**Background**
Builders of small robots and model aircraft want to aim a small camera by remote control. We plan a two-axis servo pan-tilt bracket, sold assembled with two 9 g micro servos (SG90 size) and ready to screw to a host.

**Goals**
- Carry a cased camera 28 to 30 mm square and 9.4 mm deep without its lens, up to 30 g. It goes in and out without tools, and its cable is guided.
- Pan through at least 160°. Tilt from at least 70° above the horizon to 60° below it.
- Stay within 80 mm above the host and within 70 mm of the pan axis in every position, camera fitted, loose leads aside.
- Weigh no more than 45 g with servos, without the camera.

**Constraints**
- Servos come from several makers. Bodies are nominally 22.5 × 11.8 mm, but run up to 23.1 mm long and from 11.5 to 12.5 mm wide. Tabs span up to 32.2 mm and sit 16 mm above the bottom; the shaft ends at 30.9 mm. Splines differ between makers, and each servo comes with horns that fit it.
- Users replace a failed servo themselves, with small screwdrivers.
- The host offers four M2 threads on a 32 × 26 mm rectangle, reached from above, and can be taken off for work from below.
- The host's servo rail gives 5 V and 2 A. Its pins are three-way at 2.54 mm pitch.
- An obstacle will sometimes stop the camera while a servo pushes at full torque. The bracket must not break.
- Volume is 100,000 a year.
- The bracket's own parts and screws, without servos, should cost no more than US$0.60 a set.

# The design

**What the camera asks of two small servos**

A 30 g camera weighs 0.29 N. Clipped close to the tilt axis, its centre lies about 17 mm from it, so it asks for 0.29 × 17 = 5 N mm. The tilting parts add about 1 N mm. An SG90 gives 160 N mm at stall, and I take a third of that, about 50 N mm, as lasting torque.

Pan carries no weight on a level host. With the host on its side, the camera acts at up to 45 mm and the other 29 g of moving parts at about 18 mm: 13 + 5 = 18 N mm. Both axes have torque to spare.

The hard case is an obstacle. A stalled tilt servo presses with 160 / 28 = 5.7 N at the platform's far edge, and every piece in its path must stand that.

**Where to put the tilt axis**

The obvious place is above the pan servo. Looking 60° down, however, the camera's lower corner hangs 17.3 mm below the axis, and its upper corner sweeps a 31.5 mm radius. Over a pan servo whose top is at 35.5 mm, that makes 35.5 + 17.3 + 31.5 = 84 mm, above the 80 mm limit.

I put the axis in front instead, 28.2 mm ahead of the pan axis and 41 mm above the host. The height becomes 41 + 31.5 = 72.5 mm, and the camera reaches about 62 mm from the pan axis. The tilt servo's lower tab then passes the pan servo's end by 1.1 mm, or by 0.5 mm with two servos of the largest size. Moving the axis straight back would use up that gap.

**Hanging the pan servo upside down**

An upright pan servo needs a box on the base and a separate yoke on its shaft. Inverted, with its horn fixed to the base, the servo sits in a cradle that is also the yoke. One structure does both jobs. The price is that the pan lead turns with the yoke and needs slack.

The servo's shaft alone carries the head. The 18 N mm tipping moment acts on shaft bearings about 11 mm apart, so each sees about 1.6 N. The inner one holds only the shaft's 1.3 mm nylon stem, which bends at about 1.6 × 4.7 / 0.22 = 34 MPa. An obstacle is far worse: 5.7 N at the platform's far edge, up to 71 mm from the bearings, puts about 5.7 × 71 / 11 = 37 N on that stem, far more than it can take. Where the shaft enters the horn, its 4.4 mm nylon core bends at about 5.7 × 72 / 8.2 = 50 MPa, near the yield of damp nylon. A sliding ring on the base would take hard knocks better, but its height would have to match every maker's servo. I leave 2.2 mm between the base's collar and the servo's case; a sleeve on the yoke must take the knocks instead, and isn't drawn yet.

**A yoke split down the middle**

A one-piece yoke drawn upwards would have the horn seat, pivot and windows across the draw, each needing a side core. Two halves meeting on the middle plane draw straight along the tilt axis. They also close round the servo's tabs, so the pan servo needs no tab screws.

The tab slots are 13.2 mm wide. Small ribs inside stand 11.5 mm apart, so the narrowest servo just touches them and wider ones crush them. They grip the solid tabs and spare the hollow case. Two 2 × 14 mm screws, 29 mm apart, pull the halves together. A 3.4 mm spigot round each screw enters a 3.5 mm socket and lines up the two ends of the tilt axis.

**Turning the head between two arms**

A single arm would leave the tilt shaft to carry the camera from one side. I use two.

- **Driven side:** the servo's own horn lies in a rimmed recess outside the arm. A moulded spline would fit only some makers' shafts. The arm is 2.4 mm thick, so that with the 1.6 mm horn it takes a 4 mm screw exactly. At stall, with the hub bearing in its hole, two screws at 6.2 and 10.2 mm from the axis carry about 160 / 16.4 = 10 N each.
- **Free side:** an ear on the platform turns on a 4 mm pin moulded on the arm, in a 4.3 mm hole. With all 5.7 N on the ear, 1.25 mm out from the pin's shoulder, bending is 5.7 × 1.25 / 6.3 = 1.1 MPa. A ball bearing or steel pin would add cost for nothing.

**Holding the camera**

The camera stands between two low stops 30.4 mm apart, and two hooked clips lean in to 27.4 mm. Cameras of 28 to 30 mm spread each clip by 0.3 to 1.3 mm and latch under hooks 9.6 mm above the plate. Screws would need holes that cameras of this kind may not have. A barbed fork at the lower edge guides the camera's cable.

The tilt servo is screwed to two posts on the plate's back. Driving a screw is their worst moment: a 25 N push on the lower post, 5.7 mm from its root, gives 25 × 5.7 / 4.2 = 34 MPa. The platform therefore lies in a nest that backs the posts during assembly.

**Four nylon mouldings**

At 100,000 sets a year and US$0.60, injection moulding pays for its tools; printing or machining four pieces would not come near the price. I choose PA6 because the clips and ear must bend, the screws form their own threads, and the head will be knocked. ABS would stand the lasting strain in the clips less well.

The base and both yoke halves get simple two-plate moulds. The platform needs three side cores, because its screw holes and pivot hole lie across the draw. Slots through the plate let the mould form the hooks' undersides without further slides.

**Base and bought parts**

The base is 38 × 32 × 3 mm with the host's four holes. Ribs inside a 23.4 mm collar key the trimmed cross horn, and four screws from below hold it. At stall each carries 160 / (4 × 6.8) = 5.9 N. Bought parts are two servos with their horns and centre screws, two yoke screws, two tab screws and six horn screws.

**Leads and assembly**

Both leads hang free, with slack for the whole travel. The tilt lead turns back under its servo and leaves through the pin-side arm's window. That is 9.6 mm high, so the 7.8 × 2.6 mm socket passes.

1. Screw the cross horn to the base and the single horn to its yoke half.
2. Screw the tilt servo to the platform.
3. Press the pan servo into the pin half, spring the ear over the pin and draw the lead through the window.
4. With both servos centred, close the horn half, on the spline tooth that leaves the platform nearest upright. Drive the yoke screws and the tilt centre screw.
5. Set the yoke on the base's horn and drive the last centre screw from below.

Replacing a servo reverses these steps. The host screws are reached with the head turned aside.

**Check against the brief**

- **Camera:** 28 to 30 mm square and 9.4 mm deep, met by size, without tools and with its cable guided. Clip grip over time is to be tested. A bare board lies below the clips' grip and needs foam tape.
- **Payload, 30 g:** torque met, with 6 N mm needed on tilt and 18 N mm on pan, of about 50 N mm lasting. Carrying it for long isn't shown: at 34 MPa the pan servo's thin stem would creep when damp, so the yoke's sleeve must take this moment too. The sag that its play leaves has to be worked out, then tested.
- **Travel:** met, with 180° of pan for the 160° asked, and tilt from 80° up to 70° down for 70° and 60°. The bracket has no end stops; the controller must limit the travel.
- **Height and sweep:** met, 72.5 mm of 80 and about 62 mm of 70 without the lens. A lens 14 mm across may stand out by 15 mm.
- **Mass:** 38 g estimated, of which servos, leads and sockets are 21 g. Met on that estimate, with 7 g left below 45 g for the sleeve; to be weighed.
- **Servo sizes:** room met, with 0.5 mm left between the two moving servos at worst, and less where a servo only sits in its seat: the pan servo's is 23.3 × 12.7 mm, and 32.5 mm along the tabs. The side ribs only just touch an 11.5 mm body, but the ribs at the ends of its tabs and below them still press on it; this grip is to be tested.
- **Servo replacement:** missed in part. Screwdrivers and fingers open every joint, but another maker's servo may need its horns trimmed with a cutter. A pan servo narrower than the old one sits loose between ribs already crushed. I therefore specify spare servos with their horns already trimmed and, for pan, with two fresh yoke halves; that adds to the spare's price, not to the bracket's.
- **Host threads:** met, with four 2.4 mm holes on 32 × 26 mm, open to a driver from above once the head is turned aside.
- **Supply:** to be tested, as two stalled servos take about 1 A each, which is all that the rail gives. The leads' sockets fit the host's pins.
- **Obstacle:** missed on these sums. The pivot pin and the tilt horn's screws are lightly loaded, but the pan servo's 1.3 mm stem sees about 37 N and its shaft about 50 MPa, and more if the obstacle is nearer the tilt axis. The servos' nylon gears have no margin at stall. The yoke must get a sleeve that turns round the base's collar with little play, so that it takes the knocks at whatever height a maker's servo sets. Its strength has to be worked out, and whether one play can spare the stem and still suit every maker's shaft position; bracket and gears must be tested against an obstacle at stall before release. The model still lacks this sleeve.
- **Cost:** not costed. Three straight-draw moulds, the moulded pivot and the supplied horns serve it, but quotes for the mouldings, sleeve and ten screws must be held against US$0.60 before release.

Two weak spots remain. Until the yoke has its sleeve, knocks on the head go into the pan servo's plastic shaft and bearings, and the base tips over if it isn't screwed down.

design.py (build123d, millimetres) builds the pieces and their assembly, and ends with product, the parts list, where each made piece names the folder of its shop programs. Its other words: bodies: what moves as one, the first standing still; joins: how the copies of a body hold; joints: a tree, each at 0 in the pose drawn; couples: gears, screws, belts and cables; cables: drawn only; order: each copy with the way it comes from, and how far; show: about six seconds of the product at work; stands: false if it is held, hung or bolted down; mounted: what a wall, door or bench holds; carries: the load of its use; yearly: how many are made in a year; spec: the ratings, loads, sizes and flows of such a product; drives: what moves each axis; tools: tool points with their payload. Part 1 of 2:

FILE: design.py
"""Two-axis pan-tilt camera mount: four nylon mouldings and two SG90 micro servos."""
from math import acos, cos, pi, radians, sin, tan

from build123d import *


# ---- Pose and travel
TILT = 27
PAN_TRAVEL, TILT_LOWEST, TILT_TRAVEL = 180, 10, 150
TILT_CENTRE = 90  # a centred tilt servo (1.5 ms) holds the platform upright, so that tilt takes -80 to +70 of the servo's +-90

# ---- Mouldings
DRAFT = 0.5
SLOPE = tan(radians(DRAFT))
LEAD_IN = 0.3
MARK = 0.1  # the step that an ejector or a side core leaves on a face

# ---- SG90 servo: z along its output shaft from the bottom cover, x toward the motor
SERVO_L, SERVO_W, SERVO_CORNER, SERVO_WALL = 22.5, 11.8, 1, 0.8
SHAFT_TO_END = 5.9
SERVO_MID = SERVO_L / 2 - SHAFT_TO_END
COVER_H, TAB_Z, CASE_H, DOME_H, SERVO_H = 5.2, 16, 22.7, 27.5, 30.9
TAB_SPAN, TAB_T, TAB_PITCH, TAB_HOLE, TAB_SLIT, TAB_CORNER = 31.8, 2.5, 27.8, 2.1, 1.1, 0.6
TAB_POCKET, TAB_POCKET_PITCH = (3.2, 2.8, 0.4), 7.6
SMALL_DOME_R, PIN_BOSS_D, PIN_BOSS_H, COVER_DIMPLE_D, COVER_DIMPLE = 2.8, 2.4, 0.4, 1.4, 0.2
SPLINE_D, SPLINE_ROOT, SPLINE_TEETH, SPLINE_PILOT_DEPTH = 4.8, 4.4, 20, 5
CASE_SCREW_D, CASE_SCREW_L, CASE_SCREW_INSET, CASE_SCREW_SEAT, CASE_POST_R = 1, 18, 1.25, 0.9, 1.2
STAGES = [(9, 47, 0.18), (10, 38, 0.225), (8, 32, 0.27), (7, 23, 0.36)]  # pinion, wheel, module: 261 to 1
GEAR_SHIFT, GEAR_BACKLASH, GEAR_PLAY = 0.4, 0.1, 0.05
GEAR_LEVELS = [(16.1, 17.2, 19.1), (17.6, 18.9, 22.1), (19.2, 21.3, 26.5)]  # underside, top of wheel, top of pinion
OUTPUT_LEVELS = (22.2, 26.5)
GEAR_PIN_X = STAGES[3][2] * (STAGES[3][0] + STAGES[3][1]) / 2
MOTOR_X = GEAR_PIN_X + STAGES[0][2] * (STAGES[0][0] + STAGES[0][1]) / 2
GEAR_PIN_D, GEAR_PIN_FOOT, GEAR_PIN_L = 1.2, 13, 14.1
STEM_D, STEM_FOOT, STEM_FLAT, STEM_FLAT_L = 1.3, 10.6, 0.4, 3
DECK_Z = TAB_Z - 1
MOTOR_D, MOTOR_FLATS, MOTOR_L, MOTOR_SHAFT, MOTOR_NOSE, MOTOR_TAIL = 10, 8, 11, 1, 4, 3.4
ARMATURE_D, ARMATURE_GAP, COMMUTATOR_D, BRUSH_CAP, PINION_L = 5.8, 0.2, 2, 1.5, 1.6
MOTOR_TAG, MOTOR_TAG_PITCH, POT_LEG = (1.2, 0.3), 6, (0.3, 0.8)
WIPER_D, WIPER_H = 5.6, 2
POT_D, POT_H, POT_LEG_X, POT_LEG_PITCH = 8.4, 4.5, 3.4, 2.5  # 5 kilohm
BOARD_L, BOARD_W, BOARD_T, BOARD_X = 18.6, 8, 0.8, 5
BOARD_TOP = DECK_Z - MOTOR_L - 0.2
CHIP_X, CHIP, CHIP_SPAN, CHIP_PITCH = -0.4, (4.9, 3.9, 1.5), 6, 1.27  # SO-8 package
WIRE_D = 1.2  # each lead is about 250 long
LEAD_Z = COVER_H - 0.65
PLUG_L, PLUG_W, PLUG_T, PLUG_PITCH = 14, 7.8, 2.6, 2.54  # three-way socket for 2.54 mm pin headers

# ---- Horns: z from the outer face toward the servo
HORN_T, HUB_D, HUB_H, HORN_FLOOR, HORN_RECESS, HORN_RECESS_D = 1.6, 7, 4.4, 0.7, 0.9, 4.5
HORN_REACH = SERVO_H + HORN_FLOOR + HORN_RECESS  # servo's bottom to the horn's outer face
HORN_HOLE, HORN_PITCH = 1, 2
SINGLE_FIRST, SINGLE_CUT, SINGLE_CUT_ANGLE = 4.2, 12, 32
CROSS_FIRST, CROSS_LONG, CROSS_SHORT, CROSS_SHORT_W = 4.8, 9.7, 8.4, 4
CROSS_ROOT_W, CROSS_TIP_W = 6, 4.8

# ---- Screws
SCREW_D, SCREW_CLEAR, SCREW_PILOT = 2, 2.2, 1.6
YOKE_SCREW_L, TAB_SCREW_L, CENTRE_SCREW_L = 14, 6.5, 5
CENTRE_HEAD_D, CENTRE_HEAD_H = 3.5, 1.2
HORN_SCREW_D, HORN_SCREW_L, HORN_SCREW_CLEAR, HORN_SCREW_HEAD = 1.4, 4, 1.6, 2.8

# ---- Base: the pan axis is its origin
BASE_L, BASE_W, BASE_T, BASE_CORNER, BASE_EDGE, BASE_DRAFT = 38, 32, 3, 2.6, 0.7, 3
BASE_OFFSET = 4.7
MOUNT_X, MOUNT_Y, MOUNT_HOLE, MOUNT_RECESS_D, MOUNT_RECESS = 32, 26, 2.4, 4.1, 1.5  # for M2 screws (ISO 273); a driver reaches each with the head turned aside
COLLAR_D, COLLAR_WALL, COLLAR_TOP, COLLAR_ROOT = 23.4, 1.1, 10.6, 0.3
ACCESS_D = 5.4
RIB_W, RIB_H, RIB_BEND, HORN_PLAY = 1, 1.5, 2, 0.1
BASE_EJECTOR_D, BASE_EJECTOR_R = 3, 8
BASE_SCREW_R = CROSS_FIRST + HORN_PITCH
BASE_SCREW_SINK = BASE_T + HORN_T - HORN_SCREW_L

# ---- Yoke: x from the pan axis toward the pivot, heights above the floor, widths from the middle
PAN_SERVO_Z = BASE_T + HORN_REACH
CRADLE_L, CRADLE_HALF, CRADLE_BOTTOM, CRADLE_TOP, CRADLE_CORNER = 35, 10, 15.3, 24.6, 2
CRADLE_REAR, CRADLE_FRONT = SERVO_MID - CRADLE_L / 2, SERVO_MID + CRADLE_L / 2
CRADLE_WALL, CRADLE_EDGE, BEVEL_L, BEVEL_H, FRONT_BEVEL = 1.8, 0.8, 2.8, 1.4, 0.8
WELL_L, WELL_W, TAB_SLOT_L, TAB_SLOT_H = 23.3, 12.7, 32.5, 2.9  # for SG90 bodies to 23.1 x 12.5 and tabs to 32.2
TAB_SLOT_W = 13.2  # wider than the well, so that a crushed rib has room to spread
TAB_SLOT_Z = PAN_SERVO_Z - TAB_Z + SERVO_W / 2 * SLOPE - TAB_SLOT_H / 2  # the slots' roofs rest on the tabs
CRUSH = 0.15  # of each rib on a servo 11.8 wide: they reach one of 11.5, and one of 12.5 flattens them further
CRUSH_PITCH, CRUSH_L, CRUSH_FOOT, CRUSH_CREST = 24, 0.6, 0.6, 0.2  # slender, so that the yoke screws shut the seam on the widest servo
TAPER_START, TAPER_RADII = 1, (0.2, 0.6)
SPIGOT_D, SPIGOT_H, SPIGOT_PLAY, SOCKET_MOUTH = 3.4, 1.5, 0.1, 2.2
LEDGE_Z, CREASE_Z, LEDGE_ROOT, LEDGE_FRONT = 22.4, 26.7, 0.5, CRADLE_FRONT + 0.3
HORN_ARM_OUT, PIN_ARM_OUT, HORN_ARM_T, PIN_ARM_T, ARM_EDGE = 17.4, 16.3, 2.4, 2.2, 0.3
TILT_X, TILT_Z = 28.2, 41  # the tilt servo's lower tab passes the pan servo by 1.1, and by 0.5 if both are of the largest size
TIP_R, NECK_R = 4.9, 1.8
ARM_TOP_ANGLE, ARM_BACK_ANGLE, KNEE_X, KNEE_R = 6.5, 36.5, 14, 3
WINDOW_FRONT, WINDOW_KNEE, WINDOW_BOTTOM, WINDOW_TOP, WINDOW_R = 18, 13.5, 27.4, 37, 1.2
GUSSET_PITCH, GUSSET_T, GUSSET_H = 14.2, 1.4, 2.8
YOKE_SCREW_PITCH, YOKE_SCREW_Z, YOKE_SCREW_SEAT, YOKE_SCREW_BORE = 29, 21.4, 7.4, 4.3
YOKE_PILOT_DEPTH = 8
RIM_R, RIM_END_R, RIM_LENGTH, RIM_WALL, RIM_H = 4.5, 3.05, 11.3, 0.8, 1.7
PIVOT_D, PIVOT_H, SHOULDER_D, SHOULDER_H, PIVOT_PLAY, END_PLAY = 4, 2.7, 6.6, 0.6, 0.3, 0.4
HORN_SCREWS = [SINGLE_FIRST + HORN_PITCH, SINGLE_FIRST + 3 * HORN_PITCH]

# ---- Platform: the tilt axis is its y axis, z is the camera's line of sight
TILT_SERVO_Y = HORN_REACH - HORN_ARM_OUT - HORN_T
PLATE_BACK, PLATE_T = 6.5, 1.8
PLATE_FACE = PLATE_BACK + PLATE_T
PLATE_TOP, PLATE_FOOT, PLATE_HALF, PLATE_CORNER, PLATE_EDGE = -28, 10, 17.4, 8, 0.3
WAIST_X, FOOT_HORN_SIDE, FOOT_PIN_SIDE, FOOT_CORNER = -0.8, -12.3, 13.6, 1.8
# The seat takes a cased camera 28 to 30 square and 9.4 deep. It stands on the lower stop and spreads each clip by 0.3 to 1.3 (0.8 to 4 N).
SEAT, CLIP_GAP = 30.4, 27.4  # a bare board needs its user's own foam tape under it
CLIP_X, CLIP_W, CLIP_T, CLIP_H, CLIP_ROOT, CLIP_LEAN = -11.2, 14.2, 1.1, 12.2, 0.6, 0.8
HOOK_H, HOOK_LAND, HOOK_REACH, HOOK_TIP, SLOT_W = 2.6, 0.3, 0.6, 0.5, 3.8
TOP_STOP_W, FOOT_STOP_W, STOP_T, STOP_H = 14.2, 6.5, 1.2, 3.2
STOP_REACH = (SEAT + STOP_T) / 2
TOP_STOP_X, FOOT_STOP_X = CLIP_X - STOP_REACH, CLIP_X + STOP_REACH
LEAD_SLOT_Y, LEAD_SLOT_W, LEAD_SLOT_DEPTH = 8.9, 4.8, 3.7
PRONG_T, PRONG_W, PRONG_H, PRONG_BARB = 1.5, 2.4, 4.6, 0.9
PRONG_X = PLATE_FOOT - PRONG_W / 2 - 0.7
POST_T, POST_R, POST_FOOT = 2.4, 2.2, -26  # a tab screw's point passes through, so that full thread takes the whole post
POST_DRAFT, POST_ROOT = 2, 0.8
POST_FACE = TILT_SERVO_Y - TAB_Z
TAB_HOLES = [-SERVO_MID - TAB_PITCH / 2, -SERVO_MID + TAB_PITCH / 2]
PLATE_EJECTOR_D, ARM_EJECTOR_D = 5, 3.2
PLATE_EJECTOR, ARM_EJECTORS = (-23, 10.2), [(20.7, 36.3), (12.5, 40)]
POST_MARK_L, EAR_MARK, EAR_MARK_AT = 7, (5.5, 5), (-0.5, 10.5)
EAR_IN, EAR_T, EAR_R, EAR_ROOT, EAR_FLARE = PIN_ARM_OUT + SHOULDER_H + END_PLAY, 2, 4.2, -14.8, 4
EAR_RAMP = 1.3

UP = (Align.CENTER, Align.CENTER, Align.MIN)
DOWN = (Align.CENTER, Align.CENTER, Align.MAX)


def level(z):
    return Plane.XY.offset(z)


def across(y):
    """A sketch plane (x, z) at y, facing -y."""
    return Plane.XZ.offset(-y)


def polar(radius, angle):
    return radius * cos(angle), radius * sin(angle)


def corners(sketch, *spots):
    """The corners of a sketch that lie nearest to these spots."""
    return [sketch.vertices().sort_by_distance((*spot, 0))[0] for spot in spots]


def teardrop(big, small, length):
    """Two circles joined by their tangents, the small one toward -x."""
    touch = pi - acos((big - small) / length)
    (bx, by), (sx, sy) = polar(big, touch), polar(small, touch)
    with BuildSketch() as drop:
        with BuildLine():
            ThreePointArc((bx, -by), (big, 0), (bx, by))
            Line((bx, by), (sx - length, sy))
            ThreePointArc((sx - length, sy), (-length - small, 0), (sx - length, -sy))
            Line((sx - length, -sy), (bx, -by))
        make_face()
    return drop.sketch


def countersink(sink):
    """Hole for a countersunk horn screw whose head lies sink deep, from z = 0 up."""
    head, shank = HORN_SCREW_HEAD / 2, HORN_SCREW_CLEAR / 2
    with BuildPart() as hole:
        with BuildSketch(Plane.XZ):
            Polygon((0, -1), (head, -1), (head, sink), (shank, sink + head - shank), (shank, BASE_T), (0, BASE_T), align=None)
        revolve(axis=Axis.Z)
    return hole.part


# ======== Base

def cross_outline(grow=0.0, reach=None):
    """The trimmed cross horn's arms: the long, tapered pair lies along x."""
    long, short = reach or CROSS_LONG, reach or CROSS_SHORT
    root = CROSS_ROOT_W / 2 + grow
    tip = root - (CROSS_ROOT_W - CROSS_TIP_W) / 2 * long / CROSS_LONG
    with BuildSketch() as cross:
        Polygon((long, tip), (0, root), (-long, tip), (-long, -tip), (0, -root), (long, -tip), align=None)
        SlotOverall(2 * short, CROSS_SHORT_W + 2 * grow, rotation=90)
    return cross.sketch


def horn_pocket(grow):
    with BuildSketch() as pocket:
        add(cross_outline(grow, COLLAR_D))
        fillet(pocket.vertices().sort_by_distance((0, 0, 0))[:4], RIB_BEND + HORN_PLAY - grow)
    return pocket.sketch


def horn_ribs():
    """Four bent ribs make the pocket that keys the cross horn."""
    with BuildPart() as ribs:
        with BuildSketch(level(BASE_T)):
            add(horn_pocket(HORN_PLAY + RIB_W))
            add(horn_pocket(HORN_PLAY), mode=Mode.SUBTRACT)
            Circle((COLLAR_D - COLLAR_WALL) / 2, mode=Mode.INTERSECT)
        extrude(amount=RIB_H)
        chamfer(ribs.edges().group_by(Axis.Z)[-1], LEAD_IN)
    return ribs.part


def make_base():
    with BuildPart() as base:
        with BuildSketch():
            with Locations((BASE_OFFSET, 0)):
                RectangleRounded(BASE_L, BASE_W, BASE_CORNER)
        extrude(amount=BASE_T, taper=BASE_DRAFT)
        fillet(base.edges().group_by(Axis.Z)[-1], BASE_EDGE)
        # collar round the pan servo's output
        with BuildSketch(Plane.XZ):
            outer, lean = COLLAR_D / 2, (COLLAR_TOP - BASE_T) * tan(radians(2 * DRAFT))
            Polygon((outer - COLLAR_WALL - lean, BASE_T), (outer + lean, BASE_T), (outer, COLLAR_TOP), (outer - COLLAR_WALL, COLLAR_TOP), align=None)
        revolve(axis=Axis.Z)
        fillet(base.edges(Select.LAST).filter_by(GeomType.CIRCLE).group_by(Axis.Z)[0], COLLAR_ROOT)
        add(horn_ribs())
        with Locations((0, 0, BASE_T)):
            with PolarLocations(BASE_EJECTOR_R, 4, start_angle=45):
                Cylinder(BASE_EJECTOR_D / 2, MARK, align=DOWN, mode=Mode.SUBTRACT)
        # access to the centre screw, and the four horn screws from below
        Cylinder(ACCESS_D / 2, BASE_T, align=UP, mode=Mode.SUBTRACT)
        with PolarLocations(BASE_SCREW_R, 4):
            add(countersink(BASE_SCREW_SINK), mode=Mode.SUBTRACT)
        # mounting holes
        with Locations((BASE_OFFSET, 0, BASE_T)):
            with GridLocations(MOUNT_X, MOUNT_Y, 2, 2):
                CounterBoreHole(MOUNT_HOLE / 2, MOUNT_RECESS_D / 2, MOUNT_RECESS)
    return base.part


# ======== Yoke: the middle plane is z = 0; x forward, y up, z outward along the draw

def yoke_outline():
    """Ledge and arm as seen from the side."""
    top = radians(ARM_TOP_ANGLE)
    touch = (TILT_X - TIP_R * sin(top), TILT_Z + TIP_R * cos(top))
    knee = (KNEE_X, touch[1] - (touch[0] - KNEE_X) * tan(top))
    heel = (CRADLE_REAR, knee[1] - (KNEE_X - CRADLE_REAR) * tan(radians(ARM_BACK_ANGLE)))
    rear, front = (CRADLE_REAR, CRADLE_BOTTOM), (LEDGE_FRONT, CRADLE_BOTTOM)
    neck, chin = (LEDGE_FRONT, TILT_Z - TIP_R), (TILT_X, TILT_Z - TIP_R)
    with BuildSketch() as outline:
        with BuildLine():
            Polyline(touch, knee, heel, rear, front, neck, chin)
            ThreePointArc(chin, (TILT_X + TIP_R, TILT_Z), touch)
        make_face()
        fillet(corners(outline, neck), NECK_R)
        fillet(corners(outline, knee), KNEE_R)
    return outline.sketch


def yoke_trough(out, thick, margin=3):
    """The room above the cradle and inside the arm, with the bevels on the cradle's two ends."""
    inner, fall = out - thick, BEVEL_H / BEVEL_L
    crease = CREASE_Z + thick * tan(radians(22.5))
    rear, front, high = CRADLE_REAR - margin, TILT_X + TIP_R + margin, TILT_Z + TIP_R + margin
    low = CRADLE_TOP - BEVEL_H - fall
    with BuildPart() as trough:
        with BuildSketch():
            Polygon((rear, low), (CRADLE_REAR - 1, low), (CRADLE_REAR + BEVEL_L, CRADLE_TOP), (LEDGE_FRONT - FRONT_BEVEL, CRADLE_TOP),
                    (LEDGE_FRONT + 1, CRADLE_TOP - FRONT_BEVEL - 1), (front, CRADLE_TOP - FRONT_BEVEL - 1), (front, high), (rear, high), align=None)
        extrude(amount=out, taper=DRAFT)
        with BuildSketch(Plane.YZ):
            Polygon((crease - inner, 0), (high + 1, 0), (high + 1, inner), (crease, inner), align=None)
        extrude(amount=2 * front, both=True, mode=Mode.INTERSECT)
    return trough.part


def crush_ribs():
    """Ribs in the tab slots. They centre the servo by its solid tabs and hold it without play, so that its hollow case isn't squeezed."""
    floor, side = TAB_SLOT_W / 2, SERVO_W / 2
    crest, foot = CRUSH_CREST / 2, CRUSH_FOOT / 2

    def radius(z):
        return TAPER_RADII[0] + (TAPER_RADII[1] - TAPER_RADII[0]) * (z - TAPER_START) / (floor - TAPER_START)
    end = TAB_SPAN / 2 - CRUSH + radius(side - TAB_CORNER)
    under = PAN_SERVO_Z - TAB_Z - TAB_T + CRUSH - radius(side)
    with BuildPart() as ribs:
        # ridges against the tabs' sides
        with BuildSketch(across(TAB_SLOT_Z)):
            with Locations(*[(SERVO_MID + way * CRUSH_PITCH / 2, 0) for way in (-1, 1)]):
                Polygon((-foot, floor), (-crest, side - CRUSH), (crest, side - CRUSH), (foot, floor), align=None)
        extrude(amount=CRUSH_L / 2, both=True)
        # tapered half rounds against their ends and from below
        for way in (-1, 1):
            with Locations((SERVO_MID + way * end, TAB_SLOT_Z, TAPER_START), (SERVO_MID + way * TAB_PITCH / 2, under, TAPER_START)):
                Cone(*TAPER_RADII, floor - TAPER_START, align=UP)
    return ribs.part


def servo_room():
    """The servo's well through the cradle, the ribbed slots for its tabs, and the coring of the side wall."""
    middle, high = (SERVO_MID, (CRADLE_BOTTOM + CRADLE_TOP) / 2), CRADLE_TOP - CRADLE_BOTTOM
    with BuildPart() as room:
        with BuildSketch():
            with Locations(middle):
                Rectangle(WELL_L, high + 2)
        extrude(amount=WELL_W / 2, taper=DRAFT)
        with BuildSketch():
            with Locations((SERVO_MID, TAB_SLOT_Z)):
                Rectangle(TAB_SLOT_L, TAB_SLOT_H)
        extrude(amount=TAB_SLOT_W / 2, taper=DRAFT)
        # lead-ins for the servo's ends, and for its tabs along the lower lip
        with BuildSketch():
            with Locations(middle):
                Rectangle(WELL_L + 2 * LEAD_IN, high + 2)
        extrude(amount=2 * LEAD_IN, taper=45)
        with BuildSketch():
            with Locations((SERVO_MID, TAB_SLOT_Z - LEAD_IN)):
                Rectangle(TAB_SLOT_L + 2 * LEAD_IN, TAB_SLOT_H)
        extrude(amount=2 * LEAD_IN, taper=45)
        with BuildSketch(level(WELL_W / 2)):
            with Locations(middle):
                RectangleRounded(SERVO_L - 1, high - 2 * CRADLE_WALL, 0.8)
        extrude(amount=CRADLE_HALF - CRADLE_WALL - WELL_W / 2, taper=2 * DRAFT)
        add(crush_ribs(), mode=Mode.SUBTRACT)
    return room.part


def yoke_screw_spots(z=0.0):
    return [(SERVO_MID + way * YOKE_SCREW_PITCH / 2, YOKE_SCREW_Z, z) for way in (-1, 1)]


def cradle():
    """Half of the box round the pan servo, up to the ledge."""
    with BuildPart() as box:
        with BuildSketch() as side:
            with Locations((SERVO_MID, CRADLE_BOTTOM)):
                Rectangle(CRADLE_L, LEDGE_Z + 0.5 - CRADLE_BOTTOM, align=(Align.CENTER, Align.MIN))
            fillet(side.vertices().group_by(Axis.Y)[0], CRADLE_CORNER)
        extrude(amount=CRADLE_HALF, taper=DRAFT)
        fillet(box.edges().group_by(Axis.Z)[-1].filter_by_position(Axis.Y, 0, LEDGE_Z), CRADLE_EDGE)
    return box.part


def yoke_half(out, thick):
    """What both halves share: half the cradle, the ledge with its gussets, and the windowed arm."""
    ledge = out - (CREASE_Z - LEDGE_Z)

    def on_outer_side(edge):
        """The edges round the arm's outer face and its window, and down the ends of the slope."""
        ends = [edge @ 0, edge @ 1]
        crease = all(abs(end.Y - CREASE_Z) < 0.01 for end in ends)
        return not crease and all(abs(end.Z - min(out, out + end.Y - CREASE_Z)) < 0.01 for end in ends)
    with BuildPart() as half:
        with BuildSketch():
            add(yoke_outline())
        extrude(amount=out, taper=DRAFT)
        # the ledge stands out over the cradle and rises at 45 degrees to the arm
        with BuildSketch(Plane.YZ):
            Polygon((0, 0), (LEDGE_Z, 0), (LEDGE_Z, ledge), (CREASE_Z + 1, out + 1), (0, out + 1), align=None)
        extrude(amount=2 * TILT_X, both=True, mode=Mode.SUBTRACT)
        add(cradle())
        add(yoke_trough(out, thick), mode=Mode.SUBTRACT)
        with BuildSketch(level(out)) as window:
            tip = WINDOW_KNEE - (WINDOW_TOP - WINDOW_BOTTOM) / tan(radians(ARM_BACK_ANGLE))
            Polygon((tip, WINDOW_BOTTOM), (WINDOW_FRONT, WINDOW_BOTTOM), (WINDOW_FRONT, WINDOW_TOP), (WINDOW_KNEE, WINDOW_TOP), align=None)
            fillet(window.vertices(), WINDOW_R)
        extrude(amount=-thick - 1, mode=Mode.SUBTRACT)
        fillet(half.edges().filter_by_position(Axis.Z, ledge + 0.1, out + 0.1).filter_by(on_outer_side), ARM_EDGE)
        with Locations(*[(x, y, out - thick) for x, y in ARM_EJECTORS]):
            Cylinder(ARM_EJECTOR_D / 2, MARK, align=UP, mode=Mode.SUBTRACT)
        with BuildSketch(*[Plane.YZ.offset(SERVO_MID + way * GUSSET_PITCH / 2) for way in (-1, 1)]):
            Polygon((LEDGE_Z - GUSSET_H, CRADLE_HALF), (LEDGE_Z, CRADLE_HALF), (LEDGE_Z, ledge), align=None)
        extrude(amount=GUSSET_T / 2, both=True)
        # blend under the ledge
        with BuildSketch(Plane.YZ.offset(SERVO_MID)):
            with Locations((LEDGE_Z - LEDGE_ROOT, CRADLE_HALF + LEDGE_ROOT)):
                Rectangle(LEDGE_ROOT, LEDGE_ROOT, align=(Align.MIN, Align.MAX))
                Circle(LEDGE_ROOT, mode=Mode.SUBTRACT)
        extrude(amount=YOKE_SCREW_PITCH / 2 + 1, both=True)
        add(servo_room(), mode=Mode.SUBTRACT)
    return half.part


def spigots():
    """One round each yoke screw. They bring the halves, and with them the two ends of the tilt axis, into line."""
    with BuildPart() as pegs:
        with BuildSketch():
            with Locations(*yoke_screw_spots()):
                Circle(SPIGOT_D / 2)
        extrude(amount=-SPIGOT_H)
        chamfer(pegs.edges().group_by(Axis.Z)[0], LEAD_IN)
    return pegs.part


def yoke_pilots():
    """Blind holes through the spigots, in which the yoke screws form their threads."""
    depth = SPIGOT_H + YOKE_PILOT_DEPTH
    with BuildPart() as pilots:
        with Locations(*yoke_screw_spots(-SPIGOT_H)):
            Cone(SCREW_PILOT / 2 + depth / 2 * SLOPE, SCREW_PILOT / 2 - depth / 2 * SLOPE, depth, align=UP)
            Cone(SCREW_CLEAR / 2, SCREW_PILOT / 2, LEAD_IN, align=UP)
    return pilots.part


def yoke_screw_holes():
    """The screws' clearance holes, and the spigots' sockets, which open into the tab slots so that no thin web is left."""
    socket = (SPIGOT_D + SPIGOT_PLAY) / 2
    with BuildPart() as holes:
        with BuildSketch():
            with Locations(*yoke_screw_spots()):
                Circle(socket)
                Rectangle(SOCKET_MOUTH, YOKE_SCREW_Z - TAB_SLOT_Z, align=(Align.CENTER, Align.MAX))
        extrude(amount=SPIGOT_H + LEAD_IN)
        with Locations(*yoke_screw_spots()):
            Cone(SCREW_CLEAR / 2 + YOKE_SCREW_SEAT * SLOPE, SCREW_CLEAR / 2, YOKE_SCREW_SEAT, align=UP)
            Cone(socket + LEAD_IN, socket - LEAD_IN, 2 * LEAD_IN, align=UP)
    return holes.part


def horn_screw_holes():
    with BuildPart() as holes:
        with Locations(*[(TILT_X - r, TILT_Z, HORN_ARM_OUT - HORN_ARM_T) for r in HORN_SCREWS]):
            add(countersink(0))
    return holes.part


def make_horn_half():
    with BuildPart() as half:
        add(yoke_half(HORN_ARM_OUT, HORN_ARM_T))
        # rimmed recess for the single horn, with the hole for its hub
        with BuildSketch(level(HORN_ARM_OUT)):
            with Locations((TILT_X, TILT_Z)):
                add(teardrop(RIM_R, RIM_END_R, RIM_LENGTH))
                add(teardrop(RIM_R - RIM_WALL, RIM_END_R - RIM_WALL, RIM_LENGTH), mode=Mode.SUBTRACT)
        extrude(amount=RIM_H)
        fillet(half.edges().group_by(Axis.Z)[-1], ARM_EDGE)
        with Locations((TILT_X, TILT_Z, HORN_ARM_OUT)):
            Cylinder(HUB_D / 2 + HORN_PLAY, HORN_ARM_T, align=DOWN, mode=Mode.SUBTRACT)
        add(horn_screw_holes(), mode=Mode.SUBTRACT)
        add(spigots())
        add(yoke_pilots(), mode=Mode.SUBTRACT)
    return half.part


def make_pin_half():
    with BuildPart() as half:
        add(yoke_half(PIN_ARM_OUT, PIN_ARM_T))
        # shouldered pin on which the platform's ear turns
        with Locations((TILT_X, TILT_Z, PIN_ARM_OUT)):
            Cylinder(SHOULDER_D / 2, SHOULDER_H, align=UP)
            Cylinder(PIVOT_D / 2, PIVOT_H, align=UP)
        chamfer(half.edges().group_by(Axis.Z)[-1], LEAD_IN)
        add(yoke_screw_holes(), mode=Mode.SUBTRACT)
        with Locations(*yoke_screw_spots(YOKE_SCREW_SEAT)):
            flare = PIN_ARM_OUT * SLOPE
            Cone(YOKE_SCREW_BORE / 2, YOKE_SCREW_BORE / 2 + flare, PIN_ARM_OUT, align=UP, mode=Mode.SUBTRACT)
        mirror(about=Plane.XY, mode=Mode.REPLACE)
    return half.part


# ======== Platform

def plate_outline():
    ear_out, lead_in, lead_out = EAR_IN + EAR_T, LEAD_SLOT_Y - LEAD_SLOT_W / 2, LEAD_SLOT_Y + LEAD_SLOT_W / 2
    top = [(PLATE_TOP, PLATE_HALF), (PLATE_TOP, -PLATE_HALF)]
    waist = [(WAIST_X, -PLATE_HALF), (WAIST_X, FOOT_HORN_SIDE)]
    foot = [(PLATE_FOOT, FOOT_HORN_SIDE), (PLATE_FOOT, FOOT_PIN_SIDE)]
    slot = [(PLATE_FOOT, lead_in), (PLATE_FOOT - LEAD_SLOT_DEPTH, lead_in), (PLATE_FOOT - LEAD_SLOT_DEPTH, lead_out), (PLATE_FOOT, lead_out)]
    ear = [(WAIST_X, FOOT_PIN_SIDE), (WAIST_X, ear_out), (EAR_ROOT, ear_out), (EAR_ROOT - EAR_FLARE, PLATE_HALF)]
    with BuildSketch() as plate:
        Polygon(*top, *waist, foot[0], *slot, foot[1], *ear, align=None)
        fillet(corners(plate, *top), PLATE_CORNER)
        fillet(corners(plate, foot[0]), FOOT_CORNER)
        fillet(corners(plate, *waist, foot[1], ear[0]), FOOT_CORNER / 2)
        fillet(corners(plate, ear[3]), EAR_FLARE)
    return plate.sketch


def clip_slots():
    """The room under each hook, open through the plate so that the hook draws straight."""
    with BuildPart() as slots:
        with BuildSketch(level(PLATE_BACK)):
            with Locations(*[(CLIP_X, way * (SEAT - SLOT_W) / 2) for way in (-1, 1)]):
                Rectangle(CLIP_W + 2 * PLATE_T * SLOPE, SLOT_W + 2 * PLATE_T * SLOPE)
        extrude(amount=PLATE_T + CLIP_H - HOOK_H, taper=DRAFT)
        # the clips lean in and press on the camera's sides
        with BuildSketch(Plane.YZ.offset(CLIP_X)):
            hook = PLATE_FACE + CLIP_H - HOOK_H
            Polygon((SEAT / 2, PLATE_FACE), (SEAT, PLATE_FACE), (SEAT, hook), (CLIP_GAP / 2, hook), align=None)
            mirror(about=Plane.YZ)
        extrude(amount=CLIP_W, both=True, mode=Mode.SUBTRACT)
    return slots.part


def clip():
    """The hooked clip on the ear's side."""
    inner, top = CLIP_GAP / 2, PLATE_FACE + CLIP_H
    root, hook = SEAT / 2 + CLIP_T, top - HOOK_H
    outer = root - CLIP_LEAN
    with BuildPart() as arm:
        with BuildSketch(Plane.YZ.offset(CLIP_X)):
            Polygon((inner - HOOK_REACH, PLATE_FACE), (root + CLIP_ROOT, PLATE_FACE), (root, PLATE_FACE + 2 * CLIP_ROOT), (outer, top),
                    (outer - HOOK_TIP, top), (inner - HOOK_REACH, hook + HOOK_LAND), align=None)
        extrude(amount=CLIP_W, both=True)
        with BuildSketch(level(PLATE_FACE)):
            with Locations((CLIP_X, inner)):
                Rectangle(CLIP_W, 2 * SLOT_W)
        extrude(amount=CLIP_H + 1, taper=DRAFT, mode=Mode.INTERSECT)
    return arm.part


def lead_gap():
    """The room between the prongs of the lead clamp, under their barbs."""
    with BuildPart() as gap:
        with BuildSketch(level(PLATE_FACE)):
            with Locations((PRONG_X, LEAD_SLOT_Y)):
                Rectangle(PRONG_W + 0.6, LEAD_SLOT_W)
        extrude(amount=PRONG_H - 2 * PRONG_BARB, taper=2 * DRAFT)
    return gap.part


def lead_clamp():
    """Barbed fork that guides the camera's own cable through the plate's edge."""
    inner, top = LEAD_SLOT_W / 2, PLATE_FACE + PRONG_H
    with BuildPart() as clamp:
        with BuildSketch(Plane.YZ.offset(PRONG_X)):
            with Locations((LEAD_SLOT_Y, 0)):
                for way in (-1, 1):
                    side = [(inner - PRONG_BARB, PLATE_FACE), (inner + PRONG_T, PLATE_FACE), (inner + PRONG_T - 0.1, top - 0.4), (inner + PRONG_T - 0.5, top),
                            (inner, top), (inner - PRONG_BARB, top - PRONG_BARB)]
                    Polygon(*[(way * y, z) for y, z in side][::way], align=None)
        extrude(amount=PRONG_W, both=True)
        with BuildSketch(level(PLATE_FACE)):
            with Locations((PRONG_X, LEAD_SLOT_Y)):
                Rectangle(PRONG_W, 2 * LEAD_SLOT_W)
        extrude(amount=PRONG_H + 1, taper=2 * DRAFT, mode=Mode.INTERSECT)
        add(lead_gap(), mode=Mode.SUBTRACT)
    return clamp.part


def lug(x, radius, root_from, root_to):
    """A lug on the plate's back: a round tip about (x, 0), with tangents to the two ends of its root."""
    def touch(root, way):
        reach = Vector(root - x, PLATE_BACK)
        along, out = polar(radius, acos(reach.X / reach.length) + way * acos(radius / reach.length))
        return x + along, out
    start, end = touch(root_from, 1), touch(root_to, -1)
    with BuildSketch() as outline:
        with BuildLine():
            Polyline(end, (root_to, PLATE_BACK), (root_from, PLATE_BACK), start)
            ThreePointArc(start, (x, -radius), end)
        make_face()
    return outline.sketch


def post_section(front=POST_FACE, low=-POST_R):
    """A post seen edge on (y, z): the servo's tab lies on its front, and its back thickens into a rounded root."""
    def back(z):
        return POST_FACE + POST_T + (z + POST_R) * tan(radians(POST_DRAFT)), z
    root = back(PLATE_BACK)
    with BuildSketch() as section:
        with BuildLine():
            side = Polyline((root[0] + POST_ROOT, PLATE_BACK), (front, PLATE_BACK), (front, low), back(low), back(PLATE_BACK - POST_ROOT))
            RadiusArc(side @ 1, side @ 0, 1.5 * POST_ROOT)
        make_face()
    return section.sketch


def servo_posts():
    """The servo's case lies between the two posts, and its tabs on them."""
    upper, lower = TAB_HOLES
    with BuildPart() as posts:
        with BuildSketch(across(POST_FACE + POST_T / 2)):
            add(lug(upper, POST_R, POST_FOOT, upper + POST_R))
            add(lug(lower, POST_R, lower - POST_R, PLATE_FOOT - PLATE_EDGE))
        extrude(amount=2 * POST_T, both=True)
        with BuildSketch(Plane.YZ):
            add(post_section())
        extrude(amount=-PLATE_TOP, both=True, mode=Mode.INTERSECT)
        with BuildSketch(across(POST_FACE)):
            with Locations(*[(x, 0) for x in TAB_HOLES]):
                Circle(SCREW_PILOT / 2)
        extrude(amount=-2 * POST_T, mode=Mode.SUBTRACT)
        with Locations(across(POST_FACE)):
            with Locations(*[(x, 0) for x in TAB_HOLES]):
                Cone(SCREW_PILOT / 2 - 0.1, SCREW_PILOT / 2 - 0.1 + LEAD_IN, LEAD_IN, align=DOWN, mode=Mode.SUBTRACT)
    return posts.part


def ear_ramp():
    """Bevel inside the ear, on the side that bears no weight. The pivot pin slides up it and snaps into the hole."""
    reach = EAR_R + 1
    with BuildPart() as ramp:
        with BuildSketch(Plane((0, EAR_IN, 0), x_dir=(1, 0, 0), z_dir=(0, -SLOPE, 1))):
            Polygon((0, 0), (0, -1), (reach, -1), (reach, EAR_RAMP * reach / EAR_R), align=None)
        extrude(amount=PLATE_BACK - 0.1, both=True)
    return ramp.part


def ear():
    with BuildPart() as wing:
        with BuildSketch(across(EAR_IN + EAR_T)):
            add(lug(0, EAR_R, EAR_ROOT, EAR_R))
            Polygon((WAIST_X, 0), (2 * EAR_R, 0), (2 * EAR_R, PLATE_BACK), (WAIST_X, PLATE_BACK), align=None, mode=Mode.SUBTRACT)
            Circle(EAR_R)
            Polygon((WAIST_X, 0), (EAR_R / 2, EAR_R * cos(radians(30))), (WAIST_X, PLATE_BACK - 0.5), align=None)
            Circle((PIVOT_D + PIVOT_PLAY) / 2, mode=Mode.SUBTRACT)
        extrude(amount=EAR_T + 1)
        with BuildSketch(Plane.YZ):
            Polygon((EAR_IN + EAR_R * SLOPE, -EAR_R), (EAR_IN + EAR_T, -EAR_R), (EAR_IN + EAR_T, PLATE_BACK), (EAR_IN - PLATE_BACK * SLOPE, PLATE_BACK), align=None)
        extrude(amount=-PLATE_TOP, both=True, mode=Mode.INTERSECT)
        add(ear_ramp(), mode=Mode.SUBTRACT)
    return wing.part


def make_platform():
    with BuildPart() as platform:
        with BuildSketch(level(PLATE_BACK)):
            add(plate_outline())
        extrude(amount=PLATE_T)
        rim = platform.edges().filter_by(Plane.XY)
        fillet([e for e in rim if e.center().X < EAR_ROOT or e.center().Y < LEAD_SLOT_Y - LEAD_SLOT_W / 2 - 0.1], PLATE_EDGE)
        with Locations((*PLATE_EJECTOR, PLATE_BACK)):
            Cylinder(PLATE_EJECTOR_D / 2, MARK, align=UP, mode=Mode.SUBTRACT)
        # the side cores' marks
        with BuildSketch(level(PLATE_BACK)):
            for start, end in ((POST_FOOT, TAB_HOLES[0] + POST_R), (TAB_HOLES[1] - POST_R, PLATE_FOOT - PLATE_EDGE)):
                with Locations((start, POST_FACE)):
                    Rectangle(end - start, POST_MARK_L, align=(Align.MIN, Align.MAX))
            with Locations(EAR_MARK_AT):
                Rectangle(*EAR_MARK)
        extrude(amount=-MARK)
        # low stops between which the camera lies
        with BuildSketch(level(PLATE_FACE)):
            with Locations((TOP_STOP_X, 0)):
                Rectangle(STOP_T, TOP_STOP_W)
            with Locations((FOOT_STOP_X, 0)):
                Rectangle(STOP_T, FOOT_STOP_W)
        extrude(amount=STOP_H, taper=2 * DRAFT)
        fillet(platform.edges().group_by(Axis.Z)[-1].filter_by(Axis.Y), PLATE_EDGE)
        add(clip())
        add(mirror(clip(), about=Plane.XZ, mode=Mode.PRIVATE))
        add(clip_slots(), mode=Mode.SUBTRACT)
        add(lead_clamp())
        add(servo_posts())
        add(ear())
    return platform.part


# ======== Horns, supplied with the servos and trimmed to fit

def spline(grow=0.0):
    """The SG90's output spline."""
    with BuildSketch() as star:
        Polygon(*[polar((SPLINE_ROOT if k % 2 else SPLINE_D) / 2 + grow, k * pi / SPLINE_TEETH) for k in range(2 * SPLINE_TEETH)], align=None)
    return star.sketch


def horn(arms, holes):
    with BuildPart() as body:
        extrude(arms, amount=HORN_T)
        Cylinder(HUB_D / 2, HUB_H, align=UP)
        chamfer(body.edges().group_by(Axis.Z)[-1], LEAD_IN)
        with BuildSketch(level(HORN_FLOOR + HORN_RECESS)):
            add(spline(0.02))
        extrude(amount=HUB_H, mode=Mode.SUBTRACT)
        with Locations((0, 0, HUB_H)):
            Cone(SPLINE_ROOT / 2 - 0.1, SPLINE_ROOT / 2 - 0.1 + 2 * LEAD_IN, 2 * LEAD_IN, align=DOWN, mode=Mode.SUBTRACT)
        Cylinder(HORN_RECESS_D / 2, HORN_RECESS, align=UP, mode=Mode.SUBTRACT)
        Cylinder(SCREW_CLEAR / 2, HUB_H, align=UP, mode=Mode.SUBTRACT)
        with BuildSketch():
            with Locations(*holes):
                Circle(HORN_HOLE / 2)
        extrude(amount=HORN_T, mode=Mode.SUBTRACT)
    return body.part


def make_cross_horn():
    holes = [(way * (CROSS_FIRST + k * HORN_PITCH), 0) for way in (-1, 1) for k in range(3)]
    holes += [(0, way * (CROSS_FIRST + k * HORN_PITCH)) for way in (-1, 1) for k in range(2)]
    return horn(cross_outline(), holes)


def make_single_horn():
    with BuildSketch() as arm:
        add(teardrop(HUB_D / 2 - 0.3, RIM_END_R - RIM_WALL - HORN_PLAY, RIM_LENGTH))
        with Locations(Location((-SINGLE_CUT, 0), -SINGLE_CUT_ANGLE)):
            Rectangle(HUB_D, 2 * HUB_D, align=(Align.MAX, Align.CENTER), mode=Mode.SUBTRACT)
    return horn(arm.sketch, [(-SINGLE_FIRST - k * HORN_PITCH, 0) for k in range(4)])



CASE_SCREWS = [(SERVO_MID + a * (SERVO_L / 2 - CASE_SCREW_INSET), b * (SERVO_W / 2 - CASE_SCREW_INSET)) for a in (-1, 1) for b in (-1, 1)]


def case_shell(bottom, top, room_bottom, room_top):
    """A length of the case with its room and its four corner posts."""
    with BuildPart() as shell:
        with BuildSketch(level(bottom)):
            with Locations((SERVO_MID, 0)):
                RectangleRounded(SERVO_L, SERVO_W, SERVO_CORNER)
        extrude(amount=top - bottom)
        with BuildSketch(level(room_bottom)):
            with Locations((SERVO_MID, 0)):
                Rectangle(SERVO_L - 2 * SERVO_WALL, SERVO_W - 2 * SERVO_WALL)
            with Locations(*CASE_SCREWS):
                Circle(CASE_POST_R, mode=Mode.SUBTRACT)
        extrude(amount=room_top - room_bottom, mode=Mode.SUBTRACT)
        with Locations(*CASE_SCREWS):
            Cylinder(CASE_SCREW_D / 2, CASE_SCREW_SEAT + CASE_SCREW_L + 0.6, align=UP, mode=Mode.SUBTRACT)
    return shell.part


def make_servo_cover():
    with BuildPart() as cover:
        add(case_shell(0, COVER_H, SERVO_WALL, COVER_H))
        fillet(cover.faces().sort_by(Axis.Z)[0].outer_wire().edges(), 0.4)
        # corner notches for the screw heads
        with BuildSketch():
            for x, y in CASE_SCREWS:
                with Locations((x + (0.9 if x > 0 else -0.9), y + (0.9 if y > 0 else -0.9))):
                    RectangleRounded(4, 4, 1.1)
        extrude(amount=CASE_SCREW_SEAT, mode=Mode.SUBTRACT)
        with Locations((SERVO_MID, 0, 0)):
            Cone(COVER_DIMPLE_D / 2, COVER_DIMPLE_D / 4, COVER_DIMPLE, align=UP, mode=Mode.SUBTRACT)
        # the lead is trapped in a notch of the rim
        with Locations((-SHAFT_TO_END, 0, COVER_H)):
            Box(3 * SERVO_WALL, 3 * WIRE_D + 0.3, 2 * (COVER_H - LEAD_Z), align=DOWN, mode=Mode.SUBTRACT)
    return cover.part


def make_servo_case():
    with BuildPart() as case:
        add(case_shell(COVER_H, TAB_Z, COVER_H, DECK_Z))
        # socket for the gear pin
        with Locations((GEAR_PIN_X, 0, GEAR_PIN_FOOT - 0.6)):
            Cylinder(1, DECK_Z - GEAR_PIN_FOOT + 0.6, align=UP)
        # boss that carries the second gear, cut back for the first
        with BuildSketch(level(TAB_Z)):
            Circle(1.8)
            with Locations((GEAR_PIN_X, 0)):
                Circle(GEAR_PIN_X - 0.9, mode=Mode.SUBTRACT)
        extrude(amount=GEAR_LEVELS[1][0] - 0.1 - TAB_Z)
        with Locations((GEAR_PIN_X, 0, GEAR_PIN_FOOT)):
            Cylinder(GEAR_PIN_D / 2, GEAR_PIN_L, align=UP, mode=Mode.SUBTRACT)
        with Locations((0, 0, DECK_Z)):
            Cylinder(STEM_D / 2 + GEAR_PLAY, 5, align=UP, mode=Mode.SUBTRACT)
        with Locations((MOTOR_X, 0, DECK_Z)):
            Cylinder(MOTOR_NOSE / 2, TAB_Z - DECK_Z, align=UP, mode=Mode.SUBTRACT)
    return case.part


def make_servo_top():
    with BuildPart() as top:
        add(case_shell(TAB_Z, CASE_H, TAB_Z, CASE_H - SERVO_WALL))
        fillet(top.edges().group_by(Axis.Z)[-1], 0.4)
        with BuildSketch(level(TAB_Z)):
            with Locations((SERVO_MID, 0)):
                RectangleRounded(TAB_SPAN, SERVO_W, TAB_CORNER)
                RectangleRounded(SERVO_L, SERVO_W, SERVO_CORNER, mode=Mode.SUBTRACT)
                with GridLocations(TAB_PITCH, 0, 2, 1):
                    Circle(TAB_HOLE / 2, mode=Mode.SUBTRACT)
                with GridLocations(TAB_SPAN, 0, 2, 1):
                    Rectangle(TAB_SPAN - TAB_PITCH, TAB_SLIT, mode=Mode.SUBTRACT)
        extrude(amount=TAB_T)
        with Locations((SERVO_MID, 0, TAB_Z)):
            with GridLocations((TAB_SPAN + SERVO_L) / 2, TAB_POCKET_PITCH, 2, 2):
                Box(*TAB_POCKET, align=UP, mode=Mode.SUBTRACT)
        # domes over the output gear and the last pinion
        with BuildSketch(level(CASE_H - SERVO_WALL)):
            Circle(SHAFT_TO_END - 0.1)
            with Locations((GEAR_PIN_X, 0)):
                Circle(SMALL_DOME_R)
        extrude(amount=DOME_H - CASE_H + SERVO_WALL)
        fillet(top.edges().group_by(Axis.Z)[-1], 0.4)
        with BuildSketch(level(CASE_H - SERVO_WALL)):
            Circle(SHAFT_TO_END - 0.1 - SERVO_WALL)
            with Locations((GEAR_PIN_X, 0)):
                Circle(SMALL_DOME_R - SERVO_WALL)
        extrude(amount=DOME_H - CASE_H, mode=Mode.SUBTRACT)
        # plain bearing of the output shaft, and the gear pin's upper seat
        with Locations((GEAR_PIN_X, 0, DOME_H)):
            Cylinder(PIN_BOSS_D / 2, PIN_BOSS_H, align=UP)
        with Locations((0, 0, CASE_H)):
            Cylinder(SPLINE_D / 2 + GEAR_PLAY, DOME_H, align=UP, mode=Mode.SUBTRACT)
        with Locations((GEAR_PIN_X, 0, GEAR_PIN_FOOT)):
            Cylinder(GEAR_PIN_D / 2, GEAR_PIN_L, align=UP, mode=Mode.SUBTRACT)
    return top.part

def gear_outline(teeth, module, shift):
    """Involute teeth of 20 degrees, the first along +x."""
    pressure, pitch = radians(20), module * teeth / 2
    base, root = pitch * cos(pressure), pitch - (1.25 - shift) * module
    tip = pitch + (min(1 + shift, 1.25)) * module
    thick = (pi / 2 + 2 * shift * tan(pressure) - GEAR_BACKLASH) / teeth + tan(pressure) - pressure

    def half(radius):
        roll = acos(min(base / radius, 1))
        return thick - tan(roll) + roll
    start = max(base, root)
    flank = [start, (start + tip) / 2, tip]
    edges = []
    for k in range(teeth):
        mid, step = 2 * pi * k / teeth, 2 * pi / teeth
        for way in (-1, 1):
            edges.append(Edge.make_three_point_arc(*[polar(r, mid + way * half(r)) for r in flank]))
            if root < start:
                edges.append(Edge.make_line(*[polar(r, mid + way * half(start)) for r in (root, start)]))
        edges.append(Edge.make_line(polar(tip, mid - half(tip)), polar(tip, mid + half(tip))))
        edges.append(Edge.make_line(polar(root, mid + half(start)), polar(root, mid + step - half(start))))
    face = Face(Wire.combine(edges)[0])
    return face if face.normal_at().Z > 0 else -face


def wheel(stage):
    return gear_outline(STAGES[stage][1], STAGES[stage][2], -GEAR_SHIFT)


def pinion(stage):
    return gear_outline(STAGES[stage][0], STAGES[stage][2], GEAR_SHIFT)


def compound_gear(stage, shaft):
    under, middle, top = GEAR_LEVELS[stage]
    with BuildPart() as gear:
        extrude(Pos(0, 0, under) * wheel(stage), amount=middle - under)
        extrude(Pos(0, 0, middle) * pinion(stage + 1), amount=top - middle)
        Cylinder(shaft / 2 + GEAR_PLAY, top, align=UP, mode=Mode.SUBTRACT)
    return gear.part


def make_first_gear():
    return compound_gear(0, GEAR_PIN_D)


def make_second_gear():
    return compound_gear(1, STEM_D)


def make_third_gear():
    return compound_gear(2, GEAR_PIN_D)


def make_servo_output():
    """Last wheel, journal and spline in one, with the stem that turns the potentiometer."""
    under, top = OUTPUT_LEVELS
    with BuildPart() as output:
        extrude(Pos(0, 0, under) * wheel(3), amount=top - under)
        with Locations((0, 0, top)):
            Cylinder(SPLINE_D / 2, DOME_H + 0.1 - top, align=UP)
        with BuildSketch(level(DOME_H + 0.1)):
            add(spline(-0.01))
        extrude(amount=SERVO_H - DOME_H - 0.1)
        with BuildSketch(Plane.XZ):
            Polygon((SPLINE_D / 2 - LEAD_IN, SERVO_H), (SPLINE_D / 2 + LEAD_IN, SERVO_H - 2 * LEAD_IN), (SPLINE_D / 2 + LEAD_IN, SERVO_H), align=None)
        revolve(axis=Axis.Z, mode=Mode.SUBTRACT)
        with Locations((0, 0, STEM_FOOT)):
            Cylinder(STEM_D / 2, under - STEM_FOOT, align=UP)
        with Locations((STEM_FLAT, 0, STEM_FOOT)):
            Box(STEM_D, STEM_D, STEM_FLAT_L, align=(Align.MIN, Align.CENTER, Align.MIN), mode=Mode.SUBTRACT)
        with Locations((0, 0, SERVO_H)):
            Cylinder(SCREW_PILOT / 2, SPLINE_PILOT_DEPTH, align=DOWN, mode=Mode.SUBTRACT)
    return output.part


def make_gear_pin():
    with BuildPart() as pin:
        with Locations((0, 0, GEAR_PIN_FOOT)):
            Cylinder(GEAR_PIN_D / 2, GEAR_PIN_L, align=UP)
    return pin.part


def make_servo_motor():
    """Flat-sided can with its bearing nose, brush cap and two solder tags."""
    foot = DECK_Z - MOTOR_L
    with BuildPart() as motor:
        with BuildSketch(level(foot)):
            Circle(MOTOR_D / 2)
            Rectangle(MOTOR_FLATS, MOTOR_D, mode=Mode.INTERSECT)
        extrude(amount=MOTOR_L)
        chamfer(motor.edges().group_by(Axis.Z)[-1], 0.3)
        with Locations((0, 0, DECK_Z)):
            Cylinder(MOTOR_NOSE / 2, 0.9, align=UP)
        with Locations((0, 0, foot)):
            Cylinder(MOTOR_TAIL / 2, 1, align=DOWN)
            with GridLocations(0, MOTOR_TAG_PITCH, 1, 2):
                Box(*MOTOR_TAG, BOARD_T + 0.7, align=DOWN)
            # room for the armature, and the two bearing bores
            Cylinder(MOTOR_SHAFT / 2 + GEAR_PLAY, MOTOR_L + 1, align=UP, mode=Mode.SUBTRACT)
        with Locations((0, 0, foot + BRUSH_CAP)):
            Cylinder(ARMATURE_D / 2 + ARMATURE_GAP, MOTOR_L - BRUSH_CAP - 0.7, align=UP, mode=Mode.SUBTRACT)
    return motor.part


def make_motor_rotor():
    """Three-pole armature on its shaft, with the pinion."""
    foot = DECK_Z - MOTOR_L
    with BuildPart() as rotor:
        with Locations((0, 0, foot + 0.1)):
            Cylinder(MOTOR_SHAFT / 2, TAB_Z - foot, align=UP)
        with Locations((0, 0, foot + BRUSH_CAP + 0.1)):
            Cylinder(COMMUTATOR_D / 2, MOTOR_L - BRUSH_CAP - 0.9, align=UP)
        with BuildSketch(level(foot + 2 * BRUSH_CAP)):
            Circle(ARMATURE_D / 2)
            with PolarLocations(ARMATURE_D / 2, 3):
                Rectangle(ARMATURE_D / 2, 0.7, mode=Mode.SUBTRACT)
        extrude(amount=MOTOR_L - 3 * BRUSH_CAP)
        extrude(Pos(0, 0, GEAR_LEVELS[0][0]) * pinion(0), amount=PINION_L)
    return rotor.part


def make_potentiometer():
    with BuildPart() as pot:
        with BuildSketch(level(DECK_Z)):
            Circle(POT_D / 2)
            Rectangle(POT_D / 2, POT_D, align=(Align.MIN, Align.CENTER))
            Circle(STEM_D / 2 + GEAR_PLAY, mode=Mode.SUBTRACT)
        extrude(amount=-POT_H)
        with Locations((POT_LEG_X, 0, DECK_Z - POT_H)):
            with GridLocations(0, POT_LEG_PITCH, 1, 3):
                Box(*POT_LEG, DECK_Z - POT_H - BOARD_TOP + BOARD_T + 0.3, align=DOWN)
        with Locations((0, 0, DECK_Z - POT_H)):
            Cylinder(WIPER_D / 2 + GEAR_PLAY, WIPER_H + 0.2, align=UP, mode=Mode.SUBTRACT)
    return pot.part


def make_wiper():
    """The potentiometer's rotor, keyed by the flat of the output gear's stem."""
    with BuildPart() as wiper:
        with BuildSketch(level(STEM_FOOT)):
            Circle(STEM_D / 2)
            with Locations((STEM_FLAT, 0)):
                Rectangle(STEM_D, STEM_D, align=(Align.MIN, Align.CENTER), mode=Mode.SUBTRACT)
        with Locations((0, 0, STEM_FOOT)):
            Cylinder(WIPER_D / 2, WIPER_H, align=UP)
        extrude(amount=WIPER_H, mode=Mode.SUBTRACT)
    return wiper.part


def make_servo_board():
    """Control board, soldered onto the motor's tags and the potentiometer's legs."""
    with BuildPart() as board:
        with BuildSketch(level(BOARD_TOP)) as outline:
            with Locations((BOARD_X, 0)):
                Rectangle(BOARD_L, BOARD_W)
            chamfer(outline.vertices(), 1)
            with Locations((MOTOR_X, 0)):
                Circle(MOTOR_TAIL / 2 + 0.1, mode=Mode.SUBTRACT)
                with GridLocations(0, MOTOR_TAG_PITCH, 1, 2):
                    Rectangle(*MOTOR_TAG, mode=Mode.SUBTRACT)
            with Locations((POT_LEG_X, 0)):
                with GridLocations(0, POT_LEG_PITCH, 1, 3):
                    Rectangle(*POT_LEG, mode=Mode.SUBTRACT)
        extrude(amount=-BOARD_T)
        # resistors and capacitors, size 0603
        with Locations((6, 0, BOARD_TOP - BOARD_T)):
            with GridLocations(0, 1.7, 1, 4):
                Box(1.6, 0.8, 0.5, align=DOWN)
    return board.part


def make_driver_chip():
    """Pulse comparator and motor bridge in an SO-8 package."""
    with BuildPart() as chip:
        with Locations((CHIP_X, 0, BOARD_TOP - BOARD_T)):
            Box(*CHIP, align=DOWN)
            with GridLocations(CHIP_PITCH, 0, 4, 1):
                Box(0.4, CHIP_SPAN, 0.4, align=DOWN)
    return chip.part


def make_plug():
    with BuildPart() as plug:
        Box(PLUG_L, PLUG_W, PLUG_T, align=(Align.MIN, Align.CENTER, Align.MIN))
        with GridLocations(0, PLUG_PITCH, 1, 3):
            with Locations((0, 0, PLUG_T / 2)):
                Box(8, 1.8, 1.8, mode=Mode.SUBTRACT)  # the wires' ways
            with Locations((PLUG_L, 0, PLUG_T / 2)):
                Box(12, 1, 1, mode=Mode.SUBTRACT)  # for 0.64 square pins
            with Locations((7, 0, PLUG_T)):
                Box(3, 1.5, 0.8, mode=Mode.SUBTRACT)  # latch windows
    return plug.part


# ======== Screws

def cross_recess(top, width):
    with BuildPart() as recess:
        with BuildSketch(level(top)):
            Rectangle(width, width / 4)
            Rectangle(width / 4, width)
        extrude(amount=-width / 2)
        with Locations((0, 0, top)):
            Cone(width / 6, width / 2, width / 2, align=DOWN, mode=Mode.INTERSECT)
    return recess.part


def pan_screw(d, length, head_d=None, head_h=None):
    head, high = (head_d or 1.9 * d) / 2, head_h or 0.83 * d
    with BuildPart() as screw:
        with BuildSketch(Plane.XZ) as section:
            Polygon((0, -length), (0.1 * d, -length), (d / 2, 0.8 * d - length), (d / 2, 0), (head, 0), (head, high), (0, high), align=None)
            fillet(corners(section, (head, high)), 0.4 * d)
        revolve(axis=Axis.Z)
        add(cross_recess(high, 1.1 * d), mode=Mode.SUBTRACT)
    return screw.part


def make_yoke_screw():
    return pan_screw(SCREW_D, YOKE_SCREW_L)


def make_tab_screw():
    return pan_screw(SCREW_D, TAB_SCREW_L)


def make_centre_screw():
    return pan_screw(SCREW_D, CENTRE_SCREW_L, CENTRE_HEAD_D, CENTRE_HEAD_H)


def make_case_screw():
    return pan_screw(CASE_SCREW_D, CASE_SCREW_L)


def make_horn_screw():
    """Blunt, so that its thread takes the horn's whole thickness and ends flush."""
    shank, head = HORN_SCREW_D / 2, HORN_SCREW_HEAD / 2
    with BuildPart() as screw:
        with BuildSketch(Plane.XZ):
            Polygon((0, -HORN_SCREW_L), (shank - 0.2, -HORN_SCREW_L), (shank, 0.2 - HORN_SCREW_L), (shank, shank - head), (head, 0), (0, 0), align=None)
        revolve(axis=Axis.Z)
        add(cross_recess(0, 1.6), mode=Mode.SUBTRACT)
    return screw.part


# ======== Where everything stands

HALVES = Rot(90, 0, 0)
HEAD = Pos(TILT_X, 0, TILT_Z) * Rot(0, TILT, 0)
PAN_SERVO = Pos(0, 0, PAN_SERVO_Z) * Rot(180, 0, 0)
TILT_SERVO = HEAD * Plane((0, TILT_SERVO_Y, 0), x_dir=(-1, 0, 0), z_dir=(0, -1, 0)).location
SERVOS = [PAN_SERVO, TILT_SERVO]
OUTPUT_ANGLES = [0, TILT - TILT_CENTRE]  # of each output shaft in its case, from mid-travel
SINGLE_HORN = HALVES * Pos(TILT_X, TILT_Z, HORN_ARM_OUT + HORN_T) * Rot(180, 0, 0)
GEAR_X = [MOTOR_X, GEAR_PIN_X, 0, GEAR_PIN_X, 0]  # rotor, three gears, output
PLUGS = [Pos(66, y, 0) * Rot(0, 0, 180) for y in (-52, -41)]


def gear_places(index):
    """One shaft of the train in each servo, turned so that its teeth mesh all the way from the output."""
    places = []
    for servo, angle in zip(SERVOS, OUTPUT_ANGLES):
        for stage in range(3, index - 1, -1):
            small, large, _ = STAGES[stage]
            toward = 0 if GEAR_X[stage] > GEAR_X[stage + 1] else 180
            angle = toward + 180 + 180 / small - (angle - toward) * large / small
        places.append(servo * Pos(GEAR_X[index], 0, 0) * Rot(0, 0, angle % 360))
    return places


def point(place, *at):
    return [round(v, 3) for v in (place * Pos(*at)).position]


def way(place, *along):
    return [round(v, 4) for v in (place * Pos(*along)).position - place.position]


def lead(servo, body, route, plug):
    """A flat three-wire lead from the pads of a servo's board to its plug. route: body, point, heading, and the way from orange to brown."""
    wires = []
    for side, colour in ((1, "#4a2a22"), (0, "#d01820"), (-1, "#f08a1c")):
        start = [[body, point(servo, x, -side * WIRE_D, z), way(servo, -1, 0, 0)] for x, z in ((-2.5, BOARD_TOP + WIRE_D / 2), (-SHAFT_TO_END - 0.5, LEAD_Z))]
        run = [[on, [round(v, 2) for v in Vector(at) + Vector(spread).normalized() * side * WIRE_D], list(heading)] for on, at, heading, spread in route]
        end = [["base", point(plug, x, side * PLUG_PITCH, PLUG_T / 2), way(plug, 1, 0, 0)] for x in (-1, 3.8)]
        wires.append({"d": WIRE_D, "finish": f"{colour} plastic", "through": start + run + end})
    return wires
